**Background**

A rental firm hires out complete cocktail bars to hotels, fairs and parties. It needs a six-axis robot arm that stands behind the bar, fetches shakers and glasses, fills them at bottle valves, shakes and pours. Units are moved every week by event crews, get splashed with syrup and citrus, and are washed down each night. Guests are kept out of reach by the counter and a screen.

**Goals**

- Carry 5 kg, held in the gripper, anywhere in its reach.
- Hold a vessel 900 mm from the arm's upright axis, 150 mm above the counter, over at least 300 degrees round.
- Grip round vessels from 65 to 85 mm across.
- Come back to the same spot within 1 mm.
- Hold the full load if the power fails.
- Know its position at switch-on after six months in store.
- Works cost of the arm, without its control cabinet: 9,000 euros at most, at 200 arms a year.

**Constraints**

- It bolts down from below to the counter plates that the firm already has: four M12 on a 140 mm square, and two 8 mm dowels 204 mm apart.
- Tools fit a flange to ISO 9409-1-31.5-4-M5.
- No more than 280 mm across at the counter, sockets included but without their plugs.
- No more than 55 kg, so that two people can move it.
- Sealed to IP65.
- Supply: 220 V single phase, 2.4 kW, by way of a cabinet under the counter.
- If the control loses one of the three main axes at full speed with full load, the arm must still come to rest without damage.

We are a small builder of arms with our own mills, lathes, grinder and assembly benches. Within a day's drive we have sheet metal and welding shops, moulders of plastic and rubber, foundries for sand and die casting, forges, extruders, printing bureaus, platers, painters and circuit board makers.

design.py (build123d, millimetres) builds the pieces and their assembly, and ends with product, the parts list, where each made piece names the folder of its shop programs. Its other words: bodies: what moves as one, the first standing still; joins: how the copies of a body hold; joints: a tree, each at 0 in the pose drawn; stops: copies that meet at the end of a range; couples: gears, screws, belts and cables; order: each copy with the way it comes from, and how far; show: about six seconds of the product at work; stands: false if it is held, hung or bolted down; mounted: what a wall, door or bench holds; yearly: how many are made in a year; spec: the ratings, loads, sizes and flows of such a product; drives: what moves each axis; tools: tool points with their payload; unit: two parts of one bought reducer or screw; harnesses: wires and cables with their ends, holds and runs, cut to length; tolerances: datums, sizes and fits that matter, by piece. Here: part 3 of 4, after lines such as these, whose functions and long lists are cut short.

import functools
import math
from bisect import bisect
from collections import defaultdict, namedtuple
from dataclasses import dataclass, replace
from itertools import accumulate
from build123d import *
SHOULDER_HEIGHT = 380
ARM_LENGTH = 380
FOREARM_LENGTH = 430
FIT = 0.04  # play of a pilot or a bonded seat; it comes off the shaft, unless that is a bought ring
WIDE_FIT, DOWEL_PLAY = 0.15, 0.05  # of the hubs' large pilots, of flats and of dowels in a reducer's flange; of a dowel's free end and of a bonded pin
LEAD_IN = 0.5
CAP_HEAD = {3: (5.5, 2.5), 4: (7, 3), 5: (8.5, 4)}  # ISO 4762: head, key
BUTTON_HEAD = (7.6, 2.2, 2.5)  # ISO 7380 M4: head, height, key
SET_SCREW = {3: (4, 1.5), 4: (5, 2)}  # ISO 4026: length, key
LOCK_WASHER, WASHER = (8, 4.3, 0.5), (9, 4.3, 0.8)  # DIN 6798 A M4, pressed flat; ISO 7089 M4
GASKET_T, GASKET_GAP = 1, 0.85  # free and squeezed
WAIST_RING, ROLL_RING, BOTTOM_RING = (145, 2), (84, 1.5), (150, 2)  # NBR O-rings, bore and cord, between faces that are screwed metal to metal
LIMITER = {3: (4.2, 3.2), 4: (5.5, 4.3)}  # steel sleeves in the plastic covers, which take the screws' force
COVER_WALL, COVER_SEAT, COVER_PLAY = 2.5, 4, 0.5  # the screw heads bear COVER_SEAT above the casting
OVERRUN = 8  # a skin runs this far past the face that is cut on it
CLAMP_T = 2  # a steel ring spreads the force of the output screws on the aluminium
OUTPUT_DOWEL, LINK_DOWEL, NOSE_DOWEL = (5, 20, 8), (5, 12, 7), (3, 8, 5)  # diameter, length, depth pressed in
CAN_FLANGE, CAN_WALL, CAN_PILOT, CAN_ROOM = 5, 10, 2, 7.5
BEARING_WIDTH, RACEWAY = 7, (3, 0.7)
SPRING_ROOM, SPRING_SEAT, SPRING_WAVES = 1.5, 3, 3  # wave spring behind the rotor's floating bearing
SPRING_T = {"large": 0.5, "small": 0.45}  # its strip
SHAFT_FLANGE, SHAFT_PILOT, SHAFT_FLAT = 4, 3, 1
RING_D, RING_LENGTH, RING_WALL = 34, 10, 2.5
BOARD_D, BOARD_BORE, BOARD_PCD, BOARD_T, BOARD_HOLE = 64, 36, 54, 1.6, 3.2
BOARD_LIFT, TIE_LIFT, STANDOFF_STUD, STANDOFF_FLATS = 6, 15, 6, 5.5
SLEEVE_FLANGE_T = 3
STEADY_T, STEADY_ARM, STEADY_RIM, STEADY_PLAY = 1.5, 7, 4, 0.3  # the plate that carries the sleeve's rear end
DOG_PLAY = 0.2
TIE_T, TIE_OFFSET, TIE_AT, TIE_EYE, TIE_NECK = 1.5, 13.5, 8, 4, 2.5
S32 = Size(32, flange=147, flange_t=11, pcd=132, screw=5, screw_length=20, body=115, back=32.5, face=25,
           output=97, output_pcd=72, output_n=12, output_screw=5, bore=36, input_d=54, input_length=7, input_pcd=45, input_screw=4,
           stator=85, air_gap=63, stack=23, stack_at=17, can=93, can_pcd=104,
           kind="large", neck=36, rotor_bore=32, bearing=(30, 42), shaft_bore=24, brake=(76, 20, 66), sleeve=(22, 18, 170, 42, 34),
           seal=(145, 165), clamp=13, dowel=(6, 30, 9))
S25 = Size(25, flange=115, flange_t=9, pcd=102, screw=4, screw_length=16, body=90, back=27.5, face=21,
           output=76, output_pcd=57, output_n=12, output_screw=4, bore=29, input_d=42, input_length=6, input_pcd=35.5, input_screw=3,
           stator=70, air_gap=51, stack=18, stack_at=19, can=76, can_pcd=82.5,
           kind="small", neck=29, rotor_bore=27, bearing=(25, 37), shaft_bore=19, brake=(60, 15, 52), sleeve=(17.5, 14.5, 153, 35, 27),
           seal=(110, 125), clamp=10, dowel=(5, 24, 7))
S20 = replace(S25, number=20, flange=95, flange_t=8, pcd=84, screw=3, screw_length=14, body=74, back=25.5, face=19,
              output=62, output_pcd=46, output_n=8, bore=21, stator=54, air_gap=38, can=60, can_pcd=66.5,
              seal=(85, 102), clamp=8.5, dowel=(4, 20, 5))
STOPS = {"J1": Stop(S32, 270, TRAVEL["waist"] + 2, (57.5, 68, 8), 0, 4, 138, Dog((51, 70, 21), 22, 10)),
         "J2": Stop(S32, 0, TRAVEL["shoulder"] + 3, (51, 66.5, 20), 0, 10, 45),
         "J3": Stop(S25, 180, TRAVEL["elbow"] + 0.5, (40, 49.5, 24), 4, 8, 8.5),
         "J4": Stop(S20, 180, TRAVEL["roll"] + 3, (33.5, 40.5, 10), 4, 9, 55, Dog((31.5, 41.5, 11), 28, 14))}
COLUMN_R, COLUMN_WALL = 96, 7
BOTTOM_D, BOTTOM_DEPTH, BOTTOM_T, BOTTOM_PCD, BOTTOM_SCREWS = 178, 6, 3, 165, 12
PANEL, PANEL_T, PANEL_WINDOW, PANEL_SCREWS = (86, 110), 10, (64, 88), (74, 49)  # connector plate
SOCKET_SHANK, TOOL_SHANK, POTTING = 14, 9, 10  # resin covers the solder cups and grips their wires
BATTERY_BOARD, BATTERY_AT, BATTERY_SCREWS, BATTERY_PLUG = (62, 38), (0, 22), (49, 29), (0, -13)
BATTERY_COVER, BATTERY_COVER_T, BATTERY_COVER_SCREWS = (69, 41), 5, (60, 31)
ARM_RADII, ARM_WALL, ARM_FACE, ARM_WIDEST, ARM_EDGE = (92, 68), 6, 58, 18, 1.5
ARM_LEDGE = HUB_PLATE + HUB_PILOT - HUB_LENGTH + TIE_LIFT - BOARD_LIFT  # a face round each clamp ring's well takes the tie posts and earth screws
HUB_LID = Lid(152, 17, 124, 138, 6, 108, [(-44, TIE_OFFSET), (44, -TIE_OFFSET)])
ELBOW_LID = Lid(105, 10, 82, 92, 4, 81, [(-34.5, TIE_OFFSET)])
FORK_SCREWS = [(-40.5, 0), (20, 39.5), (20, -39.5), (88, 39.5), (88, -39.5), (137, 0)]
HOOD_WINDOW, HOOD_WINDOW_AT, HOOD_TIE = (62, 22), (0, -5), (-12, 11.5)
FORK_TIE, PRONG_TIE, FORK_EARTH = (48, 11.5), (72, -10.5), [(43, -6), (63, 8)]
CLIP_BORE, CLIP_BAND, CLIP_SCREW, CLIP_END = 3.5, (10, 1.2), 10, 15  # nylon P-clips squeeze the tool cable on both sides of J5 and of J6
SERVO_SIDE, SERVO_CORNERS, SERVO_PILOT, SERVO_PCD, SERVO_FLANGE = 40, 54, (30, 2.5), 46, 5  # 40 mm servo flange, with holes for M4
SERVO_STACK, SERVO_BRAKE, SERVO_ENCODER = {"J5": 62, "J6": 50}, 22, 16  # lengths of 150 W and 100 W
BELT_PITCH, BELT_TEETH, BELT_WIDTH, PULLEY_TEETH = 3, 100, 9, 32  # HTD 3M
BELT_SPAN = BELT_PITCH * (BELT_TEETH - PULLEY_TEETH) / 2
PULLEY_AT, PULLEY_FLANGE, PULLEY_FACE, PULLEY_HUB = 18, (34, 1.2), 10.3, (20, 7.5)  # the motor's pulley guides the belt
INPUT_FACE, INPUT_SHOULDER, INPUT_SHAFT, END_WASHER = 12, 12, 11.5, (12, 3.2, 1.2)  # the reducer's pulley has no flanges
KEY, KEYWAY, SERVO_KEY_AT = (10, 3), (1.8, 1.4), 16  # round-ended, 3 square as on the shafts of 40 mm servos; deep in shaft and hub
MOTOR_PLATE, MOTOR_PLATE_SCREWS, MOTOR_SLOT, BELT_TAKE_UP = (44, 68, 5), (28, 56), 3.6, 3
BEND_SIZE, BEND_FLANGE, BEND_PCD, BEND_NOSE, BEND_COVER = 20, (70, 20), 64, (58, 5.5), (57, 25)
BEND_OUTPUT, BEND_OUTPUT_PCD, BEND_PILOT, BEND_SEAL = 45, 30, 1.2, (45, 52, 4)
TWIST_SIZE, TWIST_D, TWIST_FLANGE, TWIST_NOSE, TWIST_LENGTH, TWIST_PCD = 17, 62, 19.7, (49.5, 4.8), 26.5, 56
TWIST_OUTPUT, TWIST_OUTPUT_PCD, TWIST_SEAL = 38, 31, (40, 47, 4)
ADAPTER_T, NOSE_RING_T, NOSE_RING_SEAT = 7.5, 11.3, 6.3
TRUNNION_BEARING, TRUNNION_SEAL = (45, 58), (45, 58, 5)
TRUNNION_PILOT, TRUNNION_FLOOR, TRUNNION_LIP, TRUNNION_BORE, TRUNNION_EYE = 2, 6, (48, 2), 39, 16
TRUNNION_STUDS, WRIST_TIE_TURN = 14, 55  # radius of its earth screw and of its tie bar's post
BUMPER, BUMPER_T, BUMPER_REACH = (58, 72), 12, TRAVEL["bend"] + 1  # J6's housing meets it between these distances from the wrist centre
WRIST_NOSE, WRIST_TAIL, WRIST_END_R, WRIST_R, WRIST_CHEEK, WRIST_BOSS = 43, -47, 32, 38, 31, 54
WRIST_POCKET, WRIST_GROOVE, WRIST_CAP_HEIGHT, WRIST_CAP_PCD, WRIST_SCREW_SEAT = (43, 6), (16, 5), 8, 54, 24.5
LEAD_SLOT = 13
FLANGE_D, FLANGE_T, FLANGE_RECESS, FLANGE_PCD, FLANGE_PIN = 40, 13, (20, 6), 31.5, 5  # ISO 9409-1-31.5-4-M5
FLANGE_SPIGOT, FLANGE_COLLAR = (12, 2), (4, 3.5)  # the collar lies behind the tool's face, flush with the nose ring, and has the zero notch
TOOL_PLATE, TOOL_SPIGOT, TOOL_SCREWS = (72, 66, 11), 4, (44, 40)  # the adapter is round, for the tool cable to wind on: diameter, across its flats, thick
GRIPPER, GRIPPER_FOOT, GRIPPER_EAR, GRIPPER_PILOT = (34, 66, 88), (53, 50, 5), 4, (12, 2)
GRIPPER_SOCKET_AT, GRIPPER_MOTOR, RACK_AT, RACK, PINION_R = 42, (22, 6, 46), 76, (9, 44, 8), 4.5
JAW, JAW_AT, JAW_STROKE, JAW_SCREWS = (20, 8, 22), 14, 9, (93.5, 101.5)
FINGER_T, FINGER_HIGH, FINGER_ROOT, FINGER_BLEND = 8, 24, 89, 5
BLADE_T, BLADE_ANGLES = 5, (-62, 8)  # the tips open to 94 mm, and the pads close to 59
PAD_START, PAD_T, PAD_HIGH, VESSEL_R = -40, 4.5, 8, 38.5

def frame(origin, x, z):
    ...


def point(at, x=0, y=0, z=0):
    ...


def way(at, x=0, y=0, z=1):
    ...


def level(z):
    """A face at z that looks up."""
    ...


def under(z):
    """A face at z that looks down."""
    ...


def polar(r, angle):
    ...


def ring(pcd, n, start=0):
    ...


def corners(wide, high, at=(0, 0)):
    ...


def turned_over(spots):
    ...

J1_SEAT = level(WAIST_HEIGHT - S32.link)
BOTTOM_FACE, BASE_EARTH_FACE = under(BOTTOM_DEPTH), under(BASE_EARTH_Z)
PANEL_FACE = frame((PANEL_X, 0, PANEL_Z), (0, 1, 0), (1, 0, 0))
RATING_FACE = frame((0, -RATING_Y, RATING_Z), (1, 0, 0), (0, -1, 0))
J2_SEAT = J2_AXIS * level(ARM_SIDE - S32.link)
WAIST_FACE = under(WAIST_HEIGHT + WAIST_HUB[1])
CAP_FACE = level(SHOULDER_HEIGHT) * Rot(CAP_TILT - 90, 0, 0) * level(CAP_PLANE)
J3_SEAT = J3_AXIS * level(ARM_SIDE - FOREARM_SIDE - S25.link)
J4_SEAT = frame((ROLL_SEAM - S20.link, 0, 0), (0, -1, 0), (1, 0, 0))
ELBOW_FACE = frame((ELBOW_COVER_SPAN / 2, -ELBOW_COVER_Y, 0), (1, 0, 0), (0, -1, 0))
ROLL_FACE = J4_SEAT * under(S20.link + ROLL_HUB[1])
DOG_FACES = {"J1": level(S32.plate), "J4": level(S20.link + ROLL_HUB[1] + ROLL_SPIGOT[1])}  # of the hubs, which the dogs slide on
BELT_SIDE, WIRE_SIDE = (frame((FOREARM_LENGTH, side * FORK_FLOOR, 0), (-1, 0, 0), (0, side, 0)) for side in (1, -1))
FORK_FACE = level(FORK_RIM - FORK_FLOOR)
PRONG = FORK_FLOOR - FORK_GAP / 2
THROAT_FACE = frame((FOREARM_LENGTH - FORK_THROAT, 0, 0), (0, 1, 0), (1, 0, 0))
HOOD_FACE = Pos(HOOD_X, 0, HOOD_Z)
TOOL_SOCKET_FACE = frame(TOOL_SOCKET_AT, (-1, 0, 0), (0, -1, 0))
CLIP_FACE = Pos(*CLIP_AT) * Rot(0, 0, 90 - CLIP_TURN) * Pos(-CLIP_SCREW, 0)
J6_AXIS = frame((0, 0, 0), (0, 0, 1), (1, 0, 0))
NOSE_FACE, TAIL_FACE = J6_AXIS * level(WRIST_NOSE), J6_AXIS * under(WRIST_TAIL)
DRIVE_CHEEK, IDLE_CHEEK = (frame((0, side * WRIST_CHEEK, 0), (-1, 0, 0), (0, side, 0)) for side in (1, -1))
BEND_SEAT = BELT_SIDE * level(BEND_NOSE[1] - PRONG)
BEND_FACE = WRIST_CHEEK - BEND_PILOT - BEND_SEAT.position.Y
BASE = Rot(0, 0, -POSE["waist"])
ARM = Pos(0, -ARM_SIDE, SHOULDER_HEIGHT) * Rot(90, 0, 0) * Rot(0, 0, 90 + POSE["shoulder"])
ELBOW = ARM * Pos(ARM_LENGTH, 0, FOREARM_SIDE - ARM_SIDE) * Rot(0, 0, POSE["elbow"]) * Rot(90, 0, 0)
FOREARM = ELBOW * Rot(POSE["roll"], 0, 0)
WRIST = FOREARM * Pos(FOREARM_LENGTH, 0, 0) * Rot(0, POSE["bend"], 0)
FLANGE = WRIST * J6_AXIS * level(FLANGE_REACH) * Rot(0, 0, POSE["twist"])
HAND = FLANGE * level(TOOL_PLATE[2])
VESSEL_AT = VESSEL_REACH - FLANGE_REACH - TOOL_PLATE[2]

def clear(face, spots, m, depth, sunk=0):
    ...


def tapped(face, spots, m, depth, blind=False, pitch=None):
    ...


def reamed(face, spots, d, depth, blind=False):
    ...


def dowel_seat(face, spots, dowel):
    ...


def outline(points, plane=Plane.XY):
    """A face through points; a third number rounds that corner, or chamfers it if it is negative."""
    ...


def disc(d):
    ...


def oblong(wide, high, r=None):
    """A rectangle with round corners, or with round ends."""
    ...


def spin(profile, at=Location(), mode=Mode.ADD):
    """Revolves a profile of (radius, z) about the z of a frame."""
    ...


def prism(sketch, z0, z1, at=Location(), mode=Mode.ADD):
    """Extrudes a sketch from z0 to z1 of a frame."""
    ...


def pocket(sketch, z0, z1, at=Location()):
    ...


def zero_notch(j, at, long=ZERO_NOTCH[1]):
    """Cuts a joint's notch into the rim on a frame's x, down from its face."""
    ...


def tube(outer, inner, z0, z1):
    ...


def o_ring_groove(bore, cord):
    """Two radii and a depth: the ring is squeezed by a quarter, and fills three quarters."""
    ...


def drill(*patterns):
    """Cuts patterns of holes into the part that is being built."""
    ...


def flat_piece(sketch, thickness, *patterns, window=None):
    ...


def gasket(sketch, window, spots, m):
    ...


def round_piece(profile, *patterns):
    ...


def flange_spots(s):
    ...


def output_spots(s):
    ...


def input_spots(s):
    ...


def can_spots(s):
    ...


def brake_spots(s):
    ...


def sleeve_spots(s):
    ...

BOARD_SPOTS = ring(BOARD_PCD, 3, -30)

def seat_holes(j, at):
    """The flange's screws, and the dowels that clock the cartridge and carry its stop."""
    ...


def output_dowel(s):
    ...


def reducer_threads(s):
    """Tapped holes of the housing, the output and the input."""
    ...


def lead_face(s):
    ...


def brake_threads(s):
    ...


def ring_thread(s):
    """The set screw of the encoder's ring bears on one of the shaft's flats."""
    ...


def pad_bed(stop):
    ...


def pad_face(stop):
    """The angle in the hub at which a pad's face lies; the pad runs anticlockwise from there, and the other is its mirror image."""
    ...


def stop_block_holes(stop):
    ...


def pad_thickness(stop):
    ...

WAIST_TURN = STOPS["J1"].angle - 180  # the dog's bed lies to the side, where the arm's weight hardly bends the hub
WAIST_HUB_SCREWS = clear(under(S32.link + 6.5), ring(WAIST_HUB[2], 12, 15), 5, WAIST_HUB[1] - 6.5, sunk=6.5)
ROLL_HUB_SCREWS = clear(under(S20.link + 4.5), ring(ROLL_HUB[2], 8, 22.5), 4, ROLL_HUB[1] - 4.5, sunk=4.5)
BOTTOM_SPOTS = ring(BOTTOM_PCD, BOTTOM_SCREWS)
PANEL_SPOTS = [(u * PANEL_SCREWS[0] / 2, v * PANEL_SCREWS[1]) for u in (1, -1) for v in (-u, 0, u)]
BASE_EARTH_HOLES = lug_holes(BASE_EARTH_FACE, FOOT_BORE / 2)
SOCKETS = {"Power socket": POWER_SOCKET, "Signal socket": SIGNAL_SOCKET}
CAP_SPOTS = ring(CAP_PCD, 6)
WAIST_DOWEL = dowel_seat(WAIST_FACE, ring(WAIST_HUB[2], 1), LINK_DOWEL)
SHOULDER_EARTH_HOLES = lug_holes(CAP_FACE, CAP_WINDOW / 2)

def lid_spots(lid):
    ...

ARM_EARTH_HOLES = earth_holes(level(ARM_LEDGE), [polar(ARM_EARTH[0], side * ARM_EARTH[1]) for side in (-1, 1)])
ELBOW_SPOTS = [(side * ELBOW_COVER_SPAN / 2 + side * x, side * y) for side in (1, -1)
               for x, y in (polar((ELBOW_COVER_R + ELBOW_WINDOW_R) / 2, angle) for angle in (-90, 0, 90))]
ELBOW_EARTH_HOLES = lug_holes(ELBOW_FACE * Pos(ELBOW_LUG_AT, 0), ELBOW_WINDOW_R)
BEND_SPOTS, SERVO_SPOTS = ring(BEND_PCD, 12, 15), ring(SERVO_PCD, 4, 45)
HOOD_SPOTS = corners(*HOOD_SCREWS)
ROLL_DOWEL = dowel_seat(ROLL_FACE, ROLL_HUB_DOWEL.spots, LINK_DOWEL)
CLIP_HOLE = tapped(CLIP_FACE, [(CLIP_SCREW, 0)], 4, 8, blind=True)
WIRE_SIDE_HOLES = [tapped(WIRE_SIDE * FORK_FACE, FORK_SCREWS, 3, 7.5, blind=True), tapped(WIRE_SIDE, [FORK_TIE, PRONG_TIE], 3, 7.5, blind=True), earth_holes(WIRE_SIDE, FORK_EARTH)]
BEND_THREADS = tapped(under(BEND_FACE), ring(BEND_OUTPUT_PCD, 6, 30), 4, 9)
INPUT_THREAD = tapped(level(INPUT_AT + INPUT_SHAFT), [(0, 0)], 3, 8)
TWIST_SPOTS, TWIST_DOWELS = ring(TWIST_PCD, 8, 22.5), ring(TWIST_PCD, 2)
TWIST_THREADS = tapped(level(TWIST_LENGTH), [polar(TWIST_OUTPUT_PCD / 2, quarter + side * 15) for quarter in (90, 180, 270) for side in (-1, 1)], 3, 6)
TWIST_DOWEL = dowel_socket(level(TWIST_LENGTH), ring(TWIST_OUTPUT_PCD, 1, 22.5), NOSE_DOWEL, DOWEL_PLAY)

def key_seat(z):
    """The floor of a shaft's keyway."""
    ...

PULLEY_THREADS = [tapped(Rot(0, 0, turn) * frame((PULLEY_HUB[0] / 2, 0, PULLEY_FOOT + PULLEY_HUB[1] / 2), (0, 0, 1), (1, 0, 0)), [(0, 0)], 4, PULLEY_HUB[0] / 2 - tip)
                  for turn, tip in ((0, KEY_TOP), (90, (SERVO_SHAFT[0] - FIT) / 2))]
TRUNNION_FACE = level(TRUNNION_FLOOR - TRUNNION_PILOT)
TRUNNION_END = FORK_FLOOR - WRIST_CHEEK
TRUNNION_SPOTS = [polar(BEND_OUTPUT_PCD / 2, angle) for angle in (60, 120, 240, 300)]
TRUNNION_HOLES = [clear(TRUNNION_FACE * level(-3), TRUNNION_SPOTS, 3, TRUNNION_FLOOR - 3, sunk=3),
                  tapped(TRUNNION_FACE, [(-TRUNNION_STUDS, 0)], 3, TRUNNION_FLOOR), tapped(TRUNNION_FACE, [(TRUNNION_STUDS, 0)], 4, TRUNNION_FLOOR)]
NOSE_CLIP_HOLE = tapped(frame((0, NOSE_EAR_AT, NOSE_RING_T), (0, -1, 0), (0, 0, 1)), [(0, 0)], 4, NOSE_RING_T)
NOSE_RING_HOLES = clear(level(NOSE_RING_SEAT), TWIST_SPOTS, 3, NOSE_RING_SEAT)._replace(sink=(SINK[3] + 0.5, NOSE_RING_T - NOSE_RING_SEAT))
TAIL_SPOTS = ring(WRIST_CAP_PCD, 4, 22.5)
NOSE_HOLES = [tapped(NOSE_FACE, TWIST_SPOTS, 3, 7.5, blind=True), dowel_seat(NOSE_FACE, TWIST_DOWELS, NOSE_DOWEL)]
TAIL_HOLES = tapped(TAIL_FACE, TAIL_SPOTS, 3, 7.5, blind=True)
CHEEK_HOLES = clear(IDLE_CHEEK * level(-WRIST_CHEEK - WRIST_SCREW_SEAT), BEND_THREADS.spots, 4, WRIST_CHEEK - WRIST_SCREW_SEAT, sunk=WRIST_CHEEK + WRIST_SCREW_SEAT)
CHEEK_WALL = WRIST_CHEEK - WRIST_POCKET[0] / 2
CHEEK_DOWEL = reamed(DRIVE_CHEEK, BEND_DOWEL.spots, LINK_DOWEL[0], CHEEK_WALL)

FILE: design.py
CHEEK_THREADS = tapped(IDLE_CHEEK * level(-TRUNNION_PILOT), TRUNNION_SPOTS, 3, CHEEK_WALL - TRUNNION_PILOT)


@functools.cache
def wrist_skin():
    """A barrel about the tool axis, widest at J5."""
    nose, tail = WRIST_NOSE + OVERRUN, WRIST_TAIL - OVERRUN
    with BuildPart() as skin:
        spin([(0, tail), (WRIST_END_R - 1, tail), (WRIST_R + 1, 0, 160), (WRIST_END_R - 1, nose), (0, nose)], J6_AXIS * Rot(0, 0, 90))
        prism(disc(WRIST_BOSS), -2 * WRIST_CHEEK - OVERRUN, OVERRUN, DRIVE_CHEEK)
    return skin.part


def lead_groove():
    wide, deep = WRIST_GROOVE
    return Pos(0, (WRIST_POCKET[0] - wide) / 2 + deep) * oblong(wide, wide, 5.5)


def wrist_pocket():
    """Milled room for the motor of J6, with a groove for its outlet and leads."""
    with BuildSketch() as sketch:
        RectangleRounded(WRIST_POCKET[0], *WRIST_POCKET)
        add(lead_groove())
    return sketch.sketch


def lead_slot():
    return oblong(TRUNNION_BORE, LEAD_SLOT)


def make_wrist_body():
    with BuildPart() as wrist:
        add(wrist_skin())
        for face in (NOSE_FACE, TAIL_FACE, DRIVE_CHEEK, IDLE_CHEEK):
            split(bisect_by=Plane(face), keep=Keep.BOTTOM)
        pocket(wrist_pocket(), WRIST_TAIL, WRIST_NOSE, J6_AXIS)
        pocket(disc(BEND_OUTPUT), -BEND_PILOT, 0, DRIVE_CHEEK)
        pocket(disc(BEND_OUTPUT), -TRUNNION_PILOT, 0, IDLE_CHEEK)
        pocket(lead_slot(), -CHEEK_WALL, 0, IDLE_CHEEK)
        drill(*NOSE_HOLES, TAIL_HOLES, CHEEK_HOLES, CHEEK_DOWEL, CHEEK_THREADS)
    return wrist.part


WRIST_CAP_PROFILE = [(0, 0), (TWIST_D / 2, 0, -0.3), (TWIST_D / 2, WRIST_CAP_HEIGHT, 4), (0, WRIST_CAP_HEIGHT)]
WRIST_CAP_HOLES = clear(level(COVER_SEAT - GASKET_GAP), TAIL_SPOTS, 3, COVER_SEAT - GASKET_GAP, sunk=WRIST_CAP_HEIGHT - COVER_SEAT + GASKET_GAP)


def make_wrist_cap():
    return round_piece(WRIST_CAP_PROFILE, WRIST_CAP_HOLES)


def make_wrist_gasket():
    return gasket(disc(TWIST_D), wrist_pocket(), TAIL_SPOTS, 3)


FLANGE_SPOTS, FLANGE_PIN_SPOT = ring(FLANGE_PCD, 4, 45), ring(FLANGE_PCD, 1)
FLANGE_PROFILE = [(0, -FLANGE_T - FLANGE_SPIGOT[1]), ((FLANGE_SPIGOT[0] - FIT) / 2, -FLANGE_T - FLANGE_SPIGOT[1], -0.3), ((FLANGE_SPIGOT[0] - FIT) / 2, -FLANGE_T),
                  (FLANGE_D / 2, -FLANGE_T, -2 * LEAD_IN), (FLANGE_D / 2, -sum(FLANGE_COLLAR)), (TWIST_D / 2, -sum(FLANGE_COLLAR), -0.3),
                  (TWIST_D / 2, -FLANGE_COLLAR[0], -0.3), (FLANGE_D / 2, -FLANGE_COLLAR[0]), (FLANGE_D / 2, 0, -LEAD_IN), (FLANGE_RECESS[0] / 2, 0, -LEAD_IN),
                  (FLANGE_RECESS[0] / 2, -FLANGE_RECESS[1]), (0, -FLANGE_RECESS[1])]
FLANGE_HOLES = [clear(level(5 - FLANGE_T), TWIST_THREADS.spots, 3, 5, sunk=FLANGE_T - 5), tapped(level(0), FLANGE_SPOTS, 5, 8, blind=True),
                dowel_seat(level(0), FLANGE_PIN_SPOT, LINK_DOWEL)]
FLANGE_DOWEL = dowel_seat(under(-FLANGE_T), turned_over(TWIST_DOWEL.spots), NOSE_DOWEL)


def make_tool_flange():
    with BuildPart() as flange:
        spin(FLANGE_PROFILE)
        zero_notch("J6", level(-FLANGE_COLLAR[0]), FLANGE_COLLAR[1])
        drill(*FLANGE_HOLES, FLANGE_DOWEL)
    return flange.part


# ================================================================ gripper
TOOL_SPOTS = corners(*TOOL_SCREWS)
TOOL_PLATE_HOLES = [clear(level(5.5), FLANGE_SPOTS, 5, 5.5, sunk=TOOL_PLATE[2] - 5.5), tapped(level(TOOL_PLATE[2]), TOOL_SPOTS, 4, TOOL_PLATE[2]),
                    reamed(level(TOOL_PLATE[2]), FLANGE_PIN_SPOT, FLANGE_PIN + DOWEL_PLAY, TOOL_PLATE[2])]
TOOL_CLIP_HOLE = tapped(frame((0, -TOOL_PLATE[1] / 2, TOOL_PLATE[2] / 2), (0, 0, -1), (0, -1, 0)), [(0, 0)], 4, 8, blind=True)
FINGER_SEAT = JAW_AT + JAW[1] / 2
FINGER_FRAME = frame((0, 0, 0), (0, 0, 1), (-1, 0, 0))  # x along the tool, y the way that the jaw opens
FINGER_HOLES = clear(frame((0, FINGER_SEAT + FINGER_T, 0), (1, 0, 0), (0, 1, 0)), [(x, 0) for x in JAW_SCREWS], 4, FINGER_T)
JAW_THREADS = tapped(FINGER_FRAME * FINGER_HOLES.face * level(-FINGER_T), FINGER_HOLES.spots, 4, JAW[1])
GRIPPER_SOCKET = frame((-GRIPPER[0] / 2 - 4, 0, GRIPPER_SOCKET_AT), (0, 0, 1), (-1, 0, 0))


def adapter_outline():
    with BuildSketch() as sketch:
        Circle(TOOL_PLATE[0] / 2)
        Rectangle(2 * TOOL_PLATE[0], TOOL_PLATE[1], mode=Mode.INTERSECT)
        fillet(sketch.vertices().filter_by(lambda corner: abs(corner.Y) > 1), 20)
    return sketch.sketch


def make_gripper_adapter():
    with BuildPart() as plate:
        prism(adapter_outline(), 0, TOOL_PLATE[2])
        spin([(0, -TOOL_SPIGOT), ((FLANGE_RECESS[0] - FIT) / 2, -TOOL_SPIGOT, -LEAD_IN), ((FLANGE_RECESS[0] - FIT) / 2, 0), (0, 0)])
        pocket(disc(GRIPPER_PILOT[0]), TOOL_PLATE[2] - GRIPPER_PILOT[1] - 0.5, TOOL_PLATE[2])
        drill(*TOOL_PLATE_HOLES, TOOL_CLIP_HOLE)
    return plate.part


def make_gripper_body():
    with BuildPart() as case:
        prism(oblong(*GRIPPER[:2], 4), 0, GRIPPER[2])
        prism(oblong(*GRIPPER_FOOT), 0, GRIPPER_EAR)
        spin([(0, -GRIPPER_PILOT[1]), ((GRIPPER_PILOT[0] - FIT) / 2, -GRIPPER_PILOT[1], -LEAD_IN), ((GRIPPER_PILOT[0] - FIT) / 2, 0), (0, 0)])
        prism(disc(9), -5, 0, GRIPPER_SOCKET)
        with Locations(level(RACK_AT - 0.05)):  # the racks' guideway; its rollers are left out
            up = (Align.CENTER, Align.CENTER, Align.MIN)
            Box(2 * (PINION_R + RACK[0]) + 0.3, RACK[1] + 2 * JAW_STROKE, RACK[2] + 0.1, align=up, mode=Mode.SUBTRACT)
            Box(JAW[0] + 0.1, RACK[1] + 2 * JAW_STROKE, GRIPPER[2], align=up, mode=Mode.SUBTRACT)
        pocket(disc(2 * PINION_R + 0.1), GRIPPER_MOTOR[2], RACK_AT)
        pocket(disc(GRIPPER_MOTOR[0] + 1), GRIPPER_MOTOR[1] - 0.2, GRIPPER_MOTOR[2] + 0.2)
        drill(clear(level(GRIPPER_EAR), TOOL_SPOTS, 4, GRIPPER_EAR))
    return case.part


def make_gripper_rotor():
    (d, start, end), top = GRIPPER_MOTOR, RACK_AT + RACK[2] - 0.5
    return round_piece([(0, start), (d / 2, start), (d / 2, end), (PINION_R, end), (PINION_R, top), (0, top)])


def make_gripper_jaw():
    with BuildPart() as jaw:
        with Locations((PINION_R + 0.1, 0, RACK_AT)):
            Box(*RACK, align=(Align.MIN, Align.CENTER, Align.MIN))
        with Locations((0, JAW_AT, RACK_AT + RACK[2])):
            Box(*JAW, align=(Align.CENTER, Align.CENTER, Align.MIN))
        with Locations((0, JAW_AT, RACK_AT + RACK[2])):  # clears the other jaw's rack
            Box(JAW[0], JAW[1], 2, align=(Align.MAX, Align.CENTER, Align.CENTER), mode=Mode.SUBTRACT)
        drill(JAW_THREADS)
    return jaw.part


def round_the_vessel(thick, angles):
    """A strip with round ends that follows the vessel, on the blade's middle line."""
    with BuildSketch() as strip:
        with BuildLine(mode=Mode.PRIVATE) as middle:
            CenterArc((VESSEL_AT, 0), VESSEL_R + PAD_T + BLADE_T / 2, 90 - angles[1], angles[1] - angles[0])
        SlotArc(middle.wire(), thick)
    return strip.sketch


def finger_outline():
    """A short shank on the jaw, and a knuckle that blends into the blade."""
    x, y = polar(VESSEL_R + PAD_T + BLADE_T / 2, 90 - BLADE_ANGLES[0])
    x, back = x + VESSEL_AT, FINGER_SEAT + FINGER_T
    with BuildSketch() as whole:
        add([outline([(FINGER_ROOT, FINGER_SEAT), (x + 1, FINGER_SEAT), (x + 2.2, y - 1.2), (x + 3, back), (FINGER_ROOT, back, 2)]), round_the_vessel(BLADE_T, BLADE_ANGLES)])
        fillet(whole.vertices().sort_by_distance((x, back, 0))[0], FINGER_BLEND)
    return whole.sketch


def make_finger():
    with BuildPart() as finger:
        prism(finger_outline(), -FINGER_HIGH / 2, FINGER_HIGH / 2)
        drill(FINGER_HOLES)
    return finger.part


def make_finger_pad():
    """Each blade has one at its upper and one at its lower edge, so that the vessel can't tip."""
    with BuildPart() as pad:
        prism(round_the_vessel(BLADE_T + 2 * PAD_T, BLADE_ANGLES), 0, PAD_HIGH)
        pocket(round_the_vessel(BLADE_T, BLADE_ANGLES), 0, PAD_HIGH)
        split(bisect_by=Plane((VESSEL_AT, 0, 0), z_dir=(*polar(1, -PAD_START), 0)))
    return pad.part


# ================================================================ standard parts
def key_socket(flats, z0, z1):
    with BuildSketch() as key:
        RegularPolygon(flats / 2, 6, major_radius=False)
    pocket(key.sketch, z0, z1)

def make_cap_screw(m, length):
    head, key = CAP_HEAD[m]
    with BuildPart() as screw:
        spin([(0, -length), (m / 2, -length, -0.1 * m), (m / 2, 0), (head / 2, 0), (head / 2, m, -0.1 * m), (0, m)])
        key_socket(key, 0.45 * m, m)
    return screw.part


def make_button_screw(length):
    head, high, key = BUTTON_HEAD
    with BuildPart() as screw:
        spin([(0, -length), (2, -length, -0.4), (2, 0), (head / 2, 0), (head / 2, high, 1.9), (0, high)])
        key_socket(key, 0.6, high)
    return screw.part


def make_set_screw(m):
    length, key = SET_SCREW[m]
    with BuildPart() as screw:
        spin([(0, -length), (m / 2, -length, -0.12 * m), (m / 2, 0), (0, 0)])
        key_socket(key, -2, 0)
    return screw.part


def make_washer(outer, inner, thick):
    return flat_piece(disc(outer), thick, window=disc(inner))


def make_o_ring(bore, cord):
    with BuildPart() as seal:
        Torus((bore + cord) / 2, cord / 2)
    return seal.part


def make_cable_clip():
    wide, thick = CLIP_BAND
    with BuildPart() as clip:
        with BuildSketch(Plane.XZ):
            Rectangle(CLIP_END, 2 * thick, align=Align.MIN)
            with Locations((0, CLIP_BORE / 2 + thick)):
                Circle(CLIP_BORE / 2 + thick)
                Circle(CLIP_BORE / 2, mode=Mode.SUBTRACT)
        extrude(amount=wide / 2, both=True)
        fillet(clip.edges().filter_by(Axis.Z).group_by(Axis.X)[-1], 0.4 * wide)
        drill(clear(level(2 * thick), CLIP_HOLE.spots, 4, 2 * thick))
    return clip.part


def make_dowel(d, length):
    return round_piece([(0, 0), (d / 2, 0, -0.1 * d), (d / 2, length, -0.1 * d), (0, length)])


def make_standoff(high):
    with BuildPart() as post:
        with BuildSketch():
            RegularPolygon(STANDOFF_FLATS / 2, 6, major_radius=False)
        extrude(amount=high)
        prism(disc(3), -STANDOFF_STUD, 0)
        pocket(disc(3), high - 5.2, high)
    return post.part


def make_limiter(m):
    return make_washer(*LIMITER[m], COVER_SEAT)


def raceway(r):
    wide, deep = RACEWAY
    return [(r, (BEARING_WIDTH - wide) / 2), (r - 2 * deep, BEARING_WIDTH / 2, wide / 2), (r, (BEARING_WIDTH + wide) / 2)]


def make_inner_ring(size):
    plain = tube(size[0] + 3.8, size[0], 0, BEARING_WIDTH)
    return round_piece([*plain[:2], *raceway(plain[1][0]), *plain[2:]])


def make_outer_ring(size):
    """The outer ring with the shields, and with the balls that stand in the inner ring's raceway."""
    bore, r = size[0] / 2 + 1.95, size[1] / 2
    return round_piece([(bore, 0.3), (r - 1.9, 0.3), (r - 1.9, 0), (r, 0, -0.3), (r, BEARING_WIDTH, -0.3), (r - 1.9, BEARING_WIDTH),
                        (r - 1.9, BEARING_WIDTH - 0.3), (bore, BEARING_WIDTH - 0.3), *raceway(bore)[::-1]])


# ================================================================ where each copy goes, in the order of assembly
PLACES, BODIES, JOINS, TIES, EARTHS = defaultdict(list), defaultdict(list, base=[]), [], {}, {}


def place(piece, body, at):
    PLACES[piece].append(at)
    BODIES[body].append(last(piece))
    return last(piece)


def last(piece):
    return f"{piece}-{len(PLACES[piece])}"


def join(piece, other, how):
    JOINS.append([last(piece), last(other), how])


def step(copies, side, travel=40):
    """The copies come in along the z of a frame."""
    return {"put": copies, "from": way(side), "travel": travel}


def put(piece, body, at, side=None, travel=40, spots=((0, 0),)):
    return step([place(piece, body, at * Pos(x, y)) for x, y in spots], side or at, travel)


def screws(m, length, body, face, spots=((0, 0),), kind="Screw", well=0):
    """Screws go in with medium thread lock; those of the plastic covers, which it would crack, have a nylon patch, and the earth screws a serrated washer."""
    return put(f"{kind} M{m}x{length}", body, face, travel=length + well + 5, spots=spots)


def group(name, steps, side, travel):
    return [{"group": name, "steps": steps}, step([f"@{name}"], side, travel)]


def dowels(size, body, at, holes, into):
    """Pins that are pressed to the floor of their holes: m6 in H7, drawn at the nominal size"""
    fit = put(f"Dowel {size[0]}x{size[1]}", body, at * holes.face * level(-holes.depth), spots=holes.spots)
    JOINS.extend([pin, last(into), "press"] for pin in fit["put"])
    return fit


def set_screw(body, at, thread):
    length = SET_SCREW[thread.d][0]
    return put(f"Set screw M{thread.d}x{length}", body, at * thread.face * level(length - thread.depth), travel=8)


def cover(piece, gasket_piece, body, face, spots, m):
    return [put(gasket_piece, body, face), put(piece, body, face * level(GASKET_GAP)), screws(m, 10, body, face * level(COVER_SEAT), spots)]


def plastic_cover(piece, gasket_piece, body, face, spots, m, at=None):
    bench = [put(piece, body, at or face), put(f"Limiter M{m}", body, face, face * under(0), 10, spots)]
    JOINS.extend([sleeve, last(piece), "press"] for sleeve in bench[1]["put"])  # split, and drawn as fitted
    return [put(gasket_piece, body, face), *group(f"{last(piece)} with limiters", bench, face, 40), screws(m, 10, body, face * level(COVER_SEAT), spots, well=30)]


def earth_points(name, body, at, holes, *turns):
    """A screw and a serrated washer for each ring lug; turns are the ways in which their wires leave."""
    face = at * holes.face
    steps = [put("Earth lock washer", body, face, travel=10, spots=holes.spots), screws(4, 6, body, face * level(LOCK_WASHER[2]), holes.spots, "Earth screw")]
    for end, screw, spot, turn in zip(("in", "out"), steps[1]["put"], holes.spots, turns):
        EARTHS[f"{name} earth {end}"] = screw, face * Pos(*spot) * Rot(0, 0, turn)
    return steps


def tie_bar(name, body, foot, lift=TIE_LIFT, turn=Location()):
    """A tie bar, on a standoff if it is lifted."""
    steps = [put(f"Standoff {lift}", body, foot)] if lift else []
    bar = foot * level(lift + TIE_T / 2) * turn * level(-TIE_T / 2)
    steps += [{"put": [place("Tie bar", body, bar)], "path": [way(foot, z=1), way(bar, -TIE_AT, 0, 0), way(foot, z=60)]},
              screws(3, 6, body, foot * level(lift + TIE_T))]
    TIES[name] = last("Tie bar"), bar
    return steps


def bearing(size, inner, outer, at, side):
    name = f"Bearing {6800 + size[0] // 5}"
    return name, step([place(f"{name} inner ring", inner, at), place(f"{name} outer ring", outer, at)], side)


def cartridge(j, at, out, fixed, moving, tie=True):
    """Reducer, motor, brake and encoder of one joint, built on the bench and slid into its casting."""
    s = STOPS[j].size
    rotor, rear, shaft, can = f"{j} rotor", at * under(0), f"Rotor shaft {s.kind}", f"Motor housing {s.number}"
    board, posts = at * under(s.brake_end - BOARD_LIFT), turned_over(BOARD_SPOTS)
    steady = board * level(BOARD_T + BOARD_LIFT + STEADY_T)
    steps = [step([place(f"{j} reducer housing", fixed, at), place(f"{j} reducer output", moving, out), place(f"{j} wave generator", rotor, at)], at),
             dowels(OUTPUT_DOWEL, moving, out, output_dowel(s), f"{j} reducer output"),
             put(shaft, rotor, at * level(-s.back - s.input_length), rear),
             screws(s.input_screw, 2 * s.input_screw + 2, rotor, at * under(-s.back - s.input_length - SHAFT_FLANGE), input_spots(s)),
             put(f"Motor rotor {s.stator}", rotor, at * level(s.stack_end), rear, 80)]
    ball, fit_bearing = bearing(s.bearing, rotor, fixed, at * under(s.can_end + CAN_WALL), rear)
    steps += [fit_bearing,
              *group(f"{j} motor", [put(can, fixed, at), put(f"Wave spring {s.kind}", fixed, at * level(s.can_end + CAN_WALL - BEARING_WIDTH - SPRING_ROOM), travel=60),
                                    put(f"Motor stator {s.stator}", fixed, at * level(s.stack_end), travel=60),
                                    put(f"Motor socket {s.stator}", fixed, at * lead_face(s))], rear, 100),
              screws(s.input_screw, 10, fixed, at * under(-s.back - CAN_FLANGE), can_spots(s)),
              step([place(f"Brake {s.kind}", fixed, at * level(s.can_end)), place(f"Brake disc {s.kind}", rotor, at * level(s.can_end))], rear),
              screws(3, s.brake[1] + 5, fixed, at * under(s.brake_end), turned_over(brake_spots(s))),
              put(f"Encoder ring {s.kind}", rotor, at * level(s.brake_end), rear), set_screw(rotor, at * level(s.brake_end), ring_thread(s)),
              put(f"Standoff {BOARD_LIFT}", fixed, at * under(s.brake_end), spots=posts),
              put("Encoder board", fixed, board), put(f"Standoff {BOARD_LIFT}", fixed, board * level(BOARD_T), spots=posts),
              put(f"Sleeve steady {s.kind}", fixed, steady * under(0), rear), screws(3, 6, fixed, steady, posts[tie:])]
    if tie:
        steps += tie_bar(j, fixed, steady * Pos(*posts[0]), turn=under(0))
    # the bearing's outer ring floats on its spring, so the housing pulls off once its screws are out
    for piece, other, how in ((f"Motor rotor {s.stator}", shaft, "glue"), (f"{ball} inner ring", shaft, "press"),
                              (f"Motor stator {s.stator}", can, "glue"), (f"Motor socket {s.stator}", can, "glue")):
        join(piece, other, how)
    return group(f"{j} cartridge", steps, at, 200)


def lip_seal(size, body, at, into, side=None):
    """Drawn as fitted; free, its rim is 0.3 larger and its lip 1 to 2 smaller"""
    fit = put(f"Lip seal {size[0]}", body, at, side)
    join(f"Lip seal {size[0]}", into, "press")
    return fit


def drive_unit(j, at, out, casting, fixed, moving, tie=True):
    """A cartridge goes over two dowels into its casting; then the flange's screws, the stop block and the lip seal."""
    stop = STOPS[j]
    s, top, held = stop.size, at * Rot(0, 0, stop.angle) * level(stop.size.flange_t), stop_block_holes(stop)[0]
    return [dowels(s.dowel, fixed, at, seat_holes(j, Location())[1], casting), *cartridge(j, at, out, fixed, moving, tie),
            screws(s.screw, s.screw_length, fixed, top, flange_spots(s)[2:-2]), put(f"{j} stop block", fixed, top),
            screws(s.screw, s.screw_length + held.depth, fixed, top * held.face, held.spots, "Stop screw"),
            lip_seal(s.seal, fixed, at * level(s.seal_seat), casting)]


def stop_pads(j, out, casting, body):
    """The stop acts just past the controller's range, and so guards the links and the harness. Only a pad's head is glued."""
    stop = STOPS[j]
    thick, turn = pad_thickness(stop), Rot(0, 0, pad_face(stop))
    floor = out * (DOG_FACES[j] if stop.dog else level(stop.size.hub_end)) * level(pad_bed(stop)[2])
    pads = [place(f"{j} stop pad", body, at) for at in (floor * level(-thick) * turn, floor * under(0) * turn)]
    JOINS.extend([pad, last(casting), "glue"] for pad in pads)
    return step(pads, out * under(0))


def o_ring(size, body, face):
    """It sticks in its groove with grease until the other piece is on."""
    return put(f"O-ring {size[0]}", body, face * level(-o_ring_groove(*size)[2] / 2))


def loose_hub(j, hub, out, casting, body, seal, face):
    """Pads, the greased dog and the O-ring go into the casting's end, and the hub shuts them in."""
    return [stop_pads(j, out, casting, body), put(f"{j} stop dog", body, out * DOG_FACES[j] * under(STOPS[j].dog.bed[2] - DOG_PLAY)),
            o_ring(seal, body, face), put(hub, body, out, out * under(0))]


def on_output(s, out, body):
    """The screws that hold a link on a reducer's output (M5 at 9 N m, M4 at 4.5), and the sleeve that lines the hollow shaft."""
    plate = out * level(s.plate)
    return [put(f"Clamp ring {s.number}", body, plate), screws(s.output_screw, 30, body, plate * level(CLAMP_T), output_spots(s), "Output screw"),
            put(f"Cable sleeve {s.kind}", body, plate, travel=s.sleeve[2] + 5), screws(3, 10, body, plate * level(SLEEVE_FLANGE_T), sleeve_spots(s))]


J1, J1_OUT = BASE * J1_SEAT, J1_SEAT * Rot(0, 0, WAIST_TURN)
J2, J2_OUT = J2_SEAT, ARM * level(-S32.link)
J3, J3_OUT = ELBOW * J3_SEAT, ARM * Pos(ARM_LENGTH, 0, -S25.link)
J4, J4_OUT = ELBOW * J4_SEAT, FOREARM * J4_SEAT
J5, J5_IDLE, J5_UNIT = FOREARM * BELT_SIDE, FOREARM * WIRE_SIDE, FOREARM * BEND_SEAT
J5_OUT, J5_PLATE = WRIST * DRIVE_CHEEK * level(-BEND_PILOT - BEND_FACE), J5 * Pos(BELT_SPAN, 0)
J5_MOTOR, J6_MOTOR = J5_PLATE * Rot(0, 0, 90), WRIST * NOSE_FACE * Rot(0, 0, 90)
J6, J6_OUT = WRIST * NOSE_FACE * level(ADAPTER_T), FLANGE * level(-FLANGE_T - TWIST_LENGTH)
PLATE = BASE * PANEL_FACE * level(GASKET_GAP)
BATTERY = PLATE * Pos(*BATTERY_AT) * Rot(0, 180, 0)
TOOL_SOCKET = FOREARM * TOOL_SOCKET_FACE
CLIPS = {"forearm": FOREARM * CLIP_FACE, "wrist": J6 * level(TWIST_FLANGE) * NOSE_CLIP_HOLE.face * Pos(-CLIP_SCREW, 0),
         "flange": FLANGE * TOOL_CLIP_HOLE.face * Pos(-CLIP_SCREW, 0)}
SERVOS = {"J5": "Long servo", "J6": "Servo"}


def base_steps():
    steps = [put("Base", "base", BASE), put("Rating plate", "base", BASE * RATING_FACE)]
    join("Rating plate", "Base", "glue")
    return steps + drive_unit("J1", J1, J1_OUT, "Base", "base", "shoulder")


def shoulder_steps():
    body = "shoulder"
    bench = [put("Shoulder", body, Location()), dowels(LINK_DOWEL, body, Location(), WAIST_DOWEL, "Shoulder"),
             *loose_hub("J1", "Waist hub", J1_OUT, "Shoulder", body, WAIST_RING, WAIST_FACE),
             screws(5, 12, body, J1_OUT * WAIST_HUB_SCREWS.face, WAIST_HUB_SCREWS.spots)]
    clamp, *rest = on_output(S32, J1_OUT, body)
    by_the_barrel = [[0, 0, SHOULDER_HEIGHT - point(J1_OUT, z=S32.plate)[2]], way(J2, z=2 * COLUMN_R)]
    return [*group(body, bench, J1, 40), {"put": clamp["put"], "path": by_the_barrel}, *rest, *drive_unit("J2", J2, J2_OUT, "Shoulder", body, "upper arm")]


def upper_arm_steps():
    body = "upper arm"
    bench = [put("Upper arm", body, ARM)]
    for j, s, out in (("J2", S32, J2_OUT), ("J3", S25, J3_OUT)):
        bench += [put(f"Wear ring {s.seal[0]}", body, out * level(s.hub_end), out * under(0)), stop_pads(j, out, "Upper arm", body)]
        join(f"Wear ring {s.seal[0]}", "Upper arm", "glue")  # retaining compound, which also seals the seat
    return (group(body, bench, J2, 40) + on_output(S32, J2_OUT, body) + tie_bar("hub", body, ARM * Pos(*HUB_LID.ties[0], ARM_LEDGE), BOARD_LIFT, Rot(0, 0, 180))
            + tie_bar("arm", body, ARM * Pos(*HUB_LID.ties[1], ARM_LEDGE), BOARD_LIFT))


def elbow_steps():
    body = "elbow"
    bench = [put("Elbow housing", body, ELBOW), *drive_unit("J3", J3, J3_OUT, "Elbow housing", body, "upper arm"),
             *drive_unit("J4", J4, J4_OUT, "Elbow housing", body, "forearm", tie=False)]
    return (group(body, bench, J3 * under(0), 40) + on_output(S25, J3_OUT, "upper arm")
            + tie_bar("cap", "upper arm", J3_OUT * Pos(*ELBOW_LID.ties[0], S25.link + ARM_LEDGE), BOARD_LIFT, Rot(0, 0, 180)))


def forearm_steps():
    body = "forearm"
    bench = [put("Forearm", body, FOREARM), dowels(LINK_DOWEL, body, FOREARM, ROLL_DOWEL, "Forearm"),
             *loose_hub("J4", "Roll hub", J4_OUT, "Forearm", body, ROLL_RING, FOREARM * ROLL_FACE),
             screws(4, 12, body, J4_OUT * ROLL_HUB_SCREWS.face, ROLL_HUB_SCREWS.spots)]
    bumpers = [place("Wrist bumper", body, FOREARM * Pos(FOREARM_LENGTH, 0, 0) * Rot(turn, 0, 0) * level(-BUMPER_T / 2)) for turn in (90, -90)]
    steps = [*group(body, bench, J4, 40), *on_output(S20, J4_OUT, body), put("Throat plug", body, FOREARM * THROAT_FACE), step(bumpers, FOREARM * THROAT_FACE),
             *tie_bar("hood", body, FOREARM * HOOD_FACE * Pos(*HOOD_TIE), 0, under(0))]
    join("Throat plug", "Forearm", "press")  # drawn as fitted; free, its rubber rim is 0.3 larger
    JOINS.extend([bumper, last("Forearm"), "glue"] for bumper in bumpers)
    return steps


def servo(j, body, at, length):
    """A servo with its brake and encoder, and its screws, which go in from the motor's side."""
    name, back = SERVOS[j], at * under(-SERVO_STACK[j])
    return [step([place(f"{name} stator", body, at), place(f"{name} rotor", f"{j} rotor", at), place(f"{name} brake", body, back),
                  place(f"{name} encoder", body, back * level(SERVO_BRAKE))], back), screws(4, length, body, at * under(-SERVO_FLANGE), SERVO_SPOTS)]


def belt_steps():
    """The motor's pulley is fixed on the bench. With the motor slid in, the belt is laid round it and pushed sideways on to the plain pulley."""
    at, face = J5_MOTOR * level(PULLEY_AT), J5 * level(PULLEY_AT)
    bench = [put("Motor plate", "forearm", J5_PLATE), *servo("J5", "forearm", J5_MOTOR, 10), put("Key", "J5 rotor", J5_MOTOR * key_seat(SERVO_KEY_AT), travel=8),
             put("Pulley", "J5 rotor", at), *(set_screw("J5 rotor", at, thread) for thread in PULLEY_THREADS)]
    return [*group("J5 motor", bench, J5, 120), screws(3, 12, "forearm", J5_PLATE * level(MOTOR_PLATE[2]), corners(*MOTOR_PLATE_SCREWS)),
            put("Key", "J5 input", face * key_seat(INPUT_SHAFT / 2), travel=8), put("Input pulley", "J5 input", face),
            put("End washer", "J5 input", face * level(INPUT_FACE)), screws(3, 8, "J5 input", face * level(INPUT_FACE + END_WASHER[2])),
            {"put": [place("Timing belt", "forearm", face * level((PULLEY_FACE - BELT_WIDTH) / 2))], "in_place": "wound"}]


def wrist_steps():
    """The fixed faces of J5, trunnion and J6 meet the outside, and go together with flange sealant; each turning one has a lip seal."""
    body, nose, cheek, ring_at = "wrist", WRIST * NOSE_FACE, WRIST * IDLE_CHEEK, J6 * level(TWIST_FLANGE)
    unit = [place("J5 reducer housing", "forearm", J5_UNIT), place("J5 reducer output", body, J5_OUT), place("J5 wave generator", "J5 input", J5_UNIT),
            place("J5 reducer seal", "forearm", J5_UNIT * under(BEND_SEAL[2] - BEND_NOSE[1]))]
    ball, fit_bearing = bearing(TRUNNION_BEARING, body, "forearm", cheek * under(TRUNNION_END), cheek * under(0))
    steps = [lip_seal(TRUNNION_SEAL, "forearm", J5_IDLE * under(TRUNNION_SEAL[2] - PRONG), "Forearm", J5_IDLE),
             *group("wrist body", [put("Wrist body", body, WRIST), *cover("Wrist cap", "Wrist gasket", body, WRIST * TAIL_FACE, TAIL_SPOTS, 3)], FOREARM * THROAT_FACE, 120),
             # this dowel wouldn't pass the prongs: a punch with a depth stop sets it through one bore, while an anvil backs the cheek through the other
             dowels(LINK_DOWEL, body, WRIST, CHEEK_DOWEL._replace(depth=BEND_PILOT + LINK_DOWEL[2]), "Wrist body"),
             step(unit, J5, 60), screws(3, 25, "forearm", J5_UNIT * level(BEND_FLANGE[1]), BEND_SPOTS),
             screws(4, 12, body, WRIST * CHEEK_HOLES.face, CHEEK_HOLES.spots),
             *group("trunnion", [put("Trunnion", body, cheek), fit_bearing], cheek, 40), screws(3, 10, body, cheek * TRUNNION_HOLES[0].face, TRUNNION_SPOTS),
             dowels(NOSE_DOWEL, body, WRIST, NOSE_HOLES[1], "Wrist body"),
             *group("J6 drive", [put("Motor adapter", body, nose), *servo("J6", body, J6_MOTOR, 12),
                                 step([place("J6 reducer housing", body, J6), place("J6 reducer output", "flange", J6_OUT),
                                       place("J6 wave generator", "J6 rotor", J6_MOTOR * level(ADAPTER_T))], nose)], nose, 110),
             *group("nose ring", [put("Nose ring", body, ring_at), lip_seal(TWIST_SEAL, body, ring_at * level(NOSE_RING_T - TWIST_SEAL[2]), "Nose ring")], nose, 40),
             screws(3, 40, body, ring_at * NOSE_RING_HOLES.face, TWIST_SPOTS),
             *group("tool flange", [put("Tool flange", "flange", FLANGE), dowels(NOSE_DOWEL, "flange", FLANGE, FLANGE_DOWEL, "Tool flange"),
                                    dowels(LINK_DOWEL, "flange", FLANGE, FLANGE_HOLES[2], "Tool flange")], FLANGE, 40),
             screws(3, 10, "flange", FLANGE * FLANGE_HOLES[0].face, FLANGE_HOLES[0].spots)]
    join(f"{ball} inner ring", "Trunnion", "press")  # the outer ring floats in the prong
    join("J6 wave generator", "Servo rotor", "glue")  # the flat drives it; retaining compound keeps it on
    return [*steps, *tie_bar("fork", "forearm", J5_IDLE * Pos(*FORK_TIE)), *tie_bar("prong", "forearm", J5_IDLE * Pos(*PRONG_TIE), BOARD_LIFT, Rot(0, 0, 180)),
            *belt_steps(), *tie_bar("wrist", body, cheek * TRUNNION_FACE * Pos(-TRUNNION_STUDS, 0), turn=Rot(0, 0, WRIST_TIE_TURN))]


def earth_steps():
    """Each casting has its own earth screws, one for each lug, which face an opening and are driven as the harnesses go in."""
    return [*earth_points("base", "base", BASE, BASE_EARTH_HOLES, -90, -90), *earth_points("shoulder", "shoulder", Location(), SHOULDER_EARTH_HOLES, -90, -90),
            *earth_points("arm", "upper arm", ARM, ARM_EARTH_HOLES, 190, -15), *earth_points("elbow", "elbow", ELBOW, ELBOW_EARTH_HOLES, -90, -90),
            *earth_points("fork", "forearm", FOREARM, WIRE_SIDE_HOLES[2], 90, 90), *earth_points("wrist", "wrist", WRIST * IDLE_CHEEK, TRUNNION_HOLES[2], -125)]


def connector_steps():
    body, posts = "base", corners(*BATTERY_SCREWS)
    bench = [put("Connector plate", body, PLATE)]
    for name, s in SOCKETS.items():
        at = PLATE * Pos(*s.at, PANEL_T)
        bench += [put(name, body, at), screws(3, 8, body, at * level(3), corners(s.screws, s.screws)),
                  {"put": [place(f"{name} potting", body, at * under(-SOCKET_SHANK))], "in_place": "poured"}]  # once the wires are soldered, in a split mould
        join(f"{name} potting", name, "glue")
    bench += [put(f"Standoff {BOARD_LIFT}", body, BATTERY, spots=posts),
              put("Battery board", body, BATTERY * level(BOARD_LIFT)), screws(3, 6, body, BATTERY * level(BOARD_LIFT + BOARD_T), posts)]
    return [put("Tool socket", "forearm", TOOL_SOCKET), put("Connector gasket", body, BASE * PANEL_FACE), *group("connector plate", bench, PLATE, 50),
            screws(4, 20, body, PLATE * level(PANEL_T), PANEL_SPOTS, "Button screw")]


def cover_steps():
    bottom, hatch = BASE * BOTTOM_FACE, PLATE * Pos(*BATTERY_AT, PANEL_T)
    return [o_ring(BOTTOM_RING, "base", bottom), put("Bottom plate", "base", bottom), screws(4, 10, "base", bottom * level(BOTTOM_T), BOTTOM_SPOTS, "Button screw"),
            put("Battery gasket", "base", hatch), put("Battery cover", "base", hatch * level(GASKET_GAP)),
            screws(3, 12, "base", hatch * level(GASKET_GAP + BATTERY_COVER_T), corners(*BATTERY_COVER_SCREWS)),
            *plastic_cover("Shoulder cap", "Shoulder gasket", "shoulder", CAP_FACE, CAP_SPOTS, 4),
            *cover("Hub cover", "Hub gasket", "upper arm", ARM * level(ARM_FACE), lid_spots(HUB_LID), 4),
            *cover("Elbow cap", "Cap gasket", "upper arm", ARM * Pos(ARM_LENGTH, 0, ARM_FACE), lid_spots(ELBOW_LID), 4),
            *plastic_cover("Elbow cover", "Elbow gasket", "elbow", ELBOW * ELBOW_FACE, ELBOW_SPOTS, 3),
            *(fit for side in (J5, J5_IDLE) for fit in plastic_cover("Fork cover", "Fork gasket", "forearm", side * FORK_FACE, FORK_SCREWS, 3)),
            *plastic_cover("Hood", "Hood gasket", "forearm", FOREARM * HOOD_FACE, HOOD_SPOTS, 3, FOREARM)]


def gripper_steps():
    body, sides = "flange", (("left jaw", HAND), ("right jaw", HAND * Rot(0, 0, 180)))
    steps = [put("Gripper adapter", body, FLANGE), screws(5, 12, body, FLANGE * TOOL_PLATE_HOLES[0].face, FLANGE_SPOTS),
             step([place("Gripper body", body, HAND), place("Gripper rotor", "gripper rotor", HAND), *(place("Gripper jaw", *side) for side in sides)], HAND),
             screws(4, 12, body, HAND * level(GRIPPER_EAR), TOOL_SPOTS)]
    for jaw, at in sides:
        at *= FINGER_FRAME
        steps += [put("Finger", jaw, at, at * FINGER_HOLES.face), screws(4, 16, jaw, at * FINGER_HOLES.face, FINGER_HOLES.spots)]
        for z, side in ((FINGER_HIGH / 2 - PAD_HIGH, at), (-FINGER_HIGH / 2, at * under(0))):
            steps.append(put("Finger pad", jaw, at * level(z), side))
            join("Finger pad", "Finger", "glue")
    for body, at in CLIPS.items():
        legs = at * Pos(CLIP_SCREW, 0, 2 * CLIP_BAND[1])
        steps += [put("Cable clip", body, at), put("Washer", body, legs), screws(4, 10, body, legs * level(WASHER[2]), kind="Button screw")]
    return steps


ORDER = [fit for steps in (base_steps, shoulder_steps, upper_arm_steps, elbow_steps, forearm_steps, wrist_steps, earth_steps, connector_steps, cover_steps, gripper_steps)
         for fit in steps()]


# ================================================================ pieces
def made(material, finish, *names):
    return {name: {"folder": name.lower().replace(" ", "_"), "material": material, "finish": finish} for name in names}


def bought(name, material, finish, grams, *patterns, male=None):
    threads = [{"male": False, "d": h.d, "pitch": h.pitch, "from": point(h.face, x, y), "to": point(h.face, x, y, -h.depth)} for h in patterns for x, y in h.spots]
    if male:
        threads.append({"male": True, "d": male[0], "pitch": male[1], "from": [0, 0, 0], "to": [0, 0, -male[2]]})
    return {"bought": name, "material": material, "finish": finish, "grams": grams, **({"threads": threads} if threads else {})}


def reducer(j, name, grams, threads):
    parts = (("reducer housing", "alloy steel", "grey steel"), ("reducer output", "bearing steel", "bright steel"), ("wave generator", "alloy steel", "bright steel"))
    return {f"{j} {part}": bought(f"strain wave reducer, {name}", material, finish, g, *([holes] if holes else []))
            for (part, material, finish), g, holes in zip(parts, grams, threads)}


def frameless_motor(s, rating, stator, rotor):
    name = f"frameless servo motor {s.stator} x {s.stack}, bore {s.rotor_bore}, 220 V, {rating}"
    return {f"Motor stator {s.stator}": bought(name, "laminated silicon steel, potted copper", "copper", stator),
            f"Motor rotor {s.stator}": bought(name, "steel ring with neodymium magnets", "nickel", rotor),
            f"Motor socket {s.stator}": bought(name, "PBT-GF30 V0", "black plastic", 3)}

def brake_and_ring(s, rating, body, lining):
    name = f"spring-applied brake {rating}, bore {s.tail}, {s.brake[0]} x {s.brake[1]}"
    return {f"Brake {s.kind}": bought(name, "mild steel S235", "zinc steel", body, brake_threads(s)),
            f"Brake disc {s.kind}": bought(name, "steel hub with linings", "blackened steel", lining),
            f"Encoder ring {s.kind}": bought(f"encoder magnet ring {RING_D} x {RING_D - 4} x {RING_LENGTH // 2}, sintered NdFeB N42SH, two poles, on a hub of bore {s.tail}",
                                             "stainless steel, neodymium magnet", "nickel", 22, ring_thread(s)),
            f"Wave spring {s.kind}": {**bought(f"wave spring washer for a bearing of {s.bearing[1]}, strip {SPRING_T[s.kind]}, free height 3, 60 N at {SPRING_ROOM}",
                                               "spring steel", "blackened steel", 1.1), "flexible": True}}


def servo_motor(j, rating, brake, stator, rotor):
    name = f"AC servo motor 40 mm, 220 V, {rating}, with 24 V brake {brake}, 17 bit absolute encoder and flying leads"
    return {f"{SERVOS[j]} stator": bought(name, "aluminium, steel and copper", "black paint", stator),
            f"{SERVOS[j]} rotor": bought(name, "steel with neodymium magnets", "bright steel", rotor),
            f"{SERVOS[j]} brake": bought(name, "mild steel S235", "zinc steel", 170),
            f"{SERVOS[j]} encoder": bought(name, "PBT-GF30", "#a02820 plastic", 30)}


RATIO = {"J1": 80, "J2": 100, "J3": 100, "J4": 50, "J5": 50, "J6": 50}
BEND_UNIT = "flat unit 20 with crossed roller bearing and output lip seal, 50 to 1, 17 N m, 39 N m peak, input shaft, nickel plated"
TWIST_UNIT = "flat unit 17 with crossed roller bearing, 50 to 1, 11 N m, 23 N m peak, nickel plated"
GRIPPER_NAME = ("electric parallel gripper, rack and pinion, roller-guided jaws for fingers to 80 mm, 18 mm a jaw, "
                "servo motor with encoder and brake, 24 V 0.7 A, 140 N, RS-485")
STANDARDS = {"Screw": "ISO4762 {}", "Earth screw": "ISO4762 {}", "Output screw": "ISO4762 {} 12.9", "Stop screw": "ISO4762 {} 12.9", "Button screw": "ISO7380 {}",
             "Set screw": "ISO4026 {}", "Dowel": "ISO2338 {}"}
PIECES = {
    **made("aluminium A356", "white paint", "Base", "Shoulder", "Upper arm", "Elbow housing", "Forearm"),
    **made("aluminium A356", "#b4b0a8 paint", "Wrist body"),
    **made("ABS", "white paint", "Shoulder cap", "Elbow cover", "Fork cover"),
    **made("PA12", "#5c544e paint", "Hood"),
    **made("aluminium 6061-T6", "white paint", "Hub cover", "Elbow cap"),
    **made("aluminium 6061-T6", "anodised aluminium", "Waist hub", "Roll hub", "Wrist cap", "Motor adapter", "Nose ring", "Motor housing 32", "Motor housing 25", "Motor housing 20"),
    **made("aluminium 7075-T6", "anodised aluminium", "Finger"),
    **made("aluminium 6061-T6", "#303032 anodised", "Gripper adapter"),
    **made("aluminium 5052-H32", "#303032 anodised", "Rating plate"),
    **made("aluminium 5052-H32", "white paint", "Connector plate"),
    **made("steel C45", "blackened steel", "Rotor shaft large", "Rotor shaft small"),
    **made("alloy steel 42CrMo4", "blackened steel", *(f"{j} stop block" for j in STOPS), *(f"{j} stop dog" for j in DOG_FACES)),
    **made("TPU", "#d08a20 plastic", *(f"{j} stop pad" for j in STOPS), "Wrist bumper"),  # 60 Shore D
    **made("stainless steel 420", "ground steel", "Wear ring 145", "Wear ring 110", "Trunnion"),
    **made("stainless steel 303", "stainless steel", "Tool flange"),
    **made("stainless steel 304", "stainless steel", "Tie bar", "Motor plate", "Bottom plate", "Battery cover", "Sleeve steady large", "Sleeve steady small",
           "Clamp ring 32", "Clamp ring 25", "Clamp ring 20"),
    **made("acetal (POM)", "white plastic", "Cable sleeve large", "Cable sleeve small"),
    **made("rubber NBR", "#d8d8d4 rubber", "Battery gasket", "Connector gasket", "Hub gasket", "Cap gasket", "Wrist gasket"),
    **made("foam", "#d8d8d4 rubber", "Shoulder gasket", "Elbow gasket", "Fork gasket", "Hood gasket"),  # closed-cell EPDM
    **made("rubber NBR", "black rubber", "Finger pad"),
    **made("FR4", "green", "Encoder board", "Battery board"),
    **reducer("J1", "hollow unit 32, 80 to 1, 118 N m, bore 36, with motor flange", (3060, 900, 400), reducer_threads(S32)),
    **reducer("J2", "high-torque hollow unit 32, 100 to 1, 178 N m, bore 36, with motor flange", (3060, 900, 400), reducer_threads(S32)),
    **reducer("J3", "high-torque hollow unit 25, 100 to 1, 87 N m, bore 29, with motor flange", (1428, 420, 200), reducer_threads(S25)),
    **reducer("J4", "hollow unit 20, 50 to 1, 25 N m, bore 21, with motor flange", (938, 276, 120), reducer_threads(S20)),
    **reducer("J5", BEND_UNIT, (400, 215, 85), (None, BEND_THREADS, INPUT_THREAD)),
    "J5 reducer seal": bought(f"strain wave reducer, {BEND_UNIT}", "rubber NBR", "black rubber", 4),
    **reducer("J6", TWIST_UNIT, (260, 140, 60), (None, TWIST_THREADS, None)),
    **frameless_motor(S32, "750 W, 2.4 N m, 4.4 A", 460, 360),
    **frameless_motor(S25, "400 W, 1.27 N m, 2.6 A", 270, 180),
    **frameless_motor(S20, "200 W, 0.64 N m, 1.6 A", 180, 70),
    **brake_and_ring(S32, "3.2 N m, 24 V 11 W", 490, 70),
    **brake_and_ring(S25, "1.5 N m, 24 V 7 W", 210, 45),
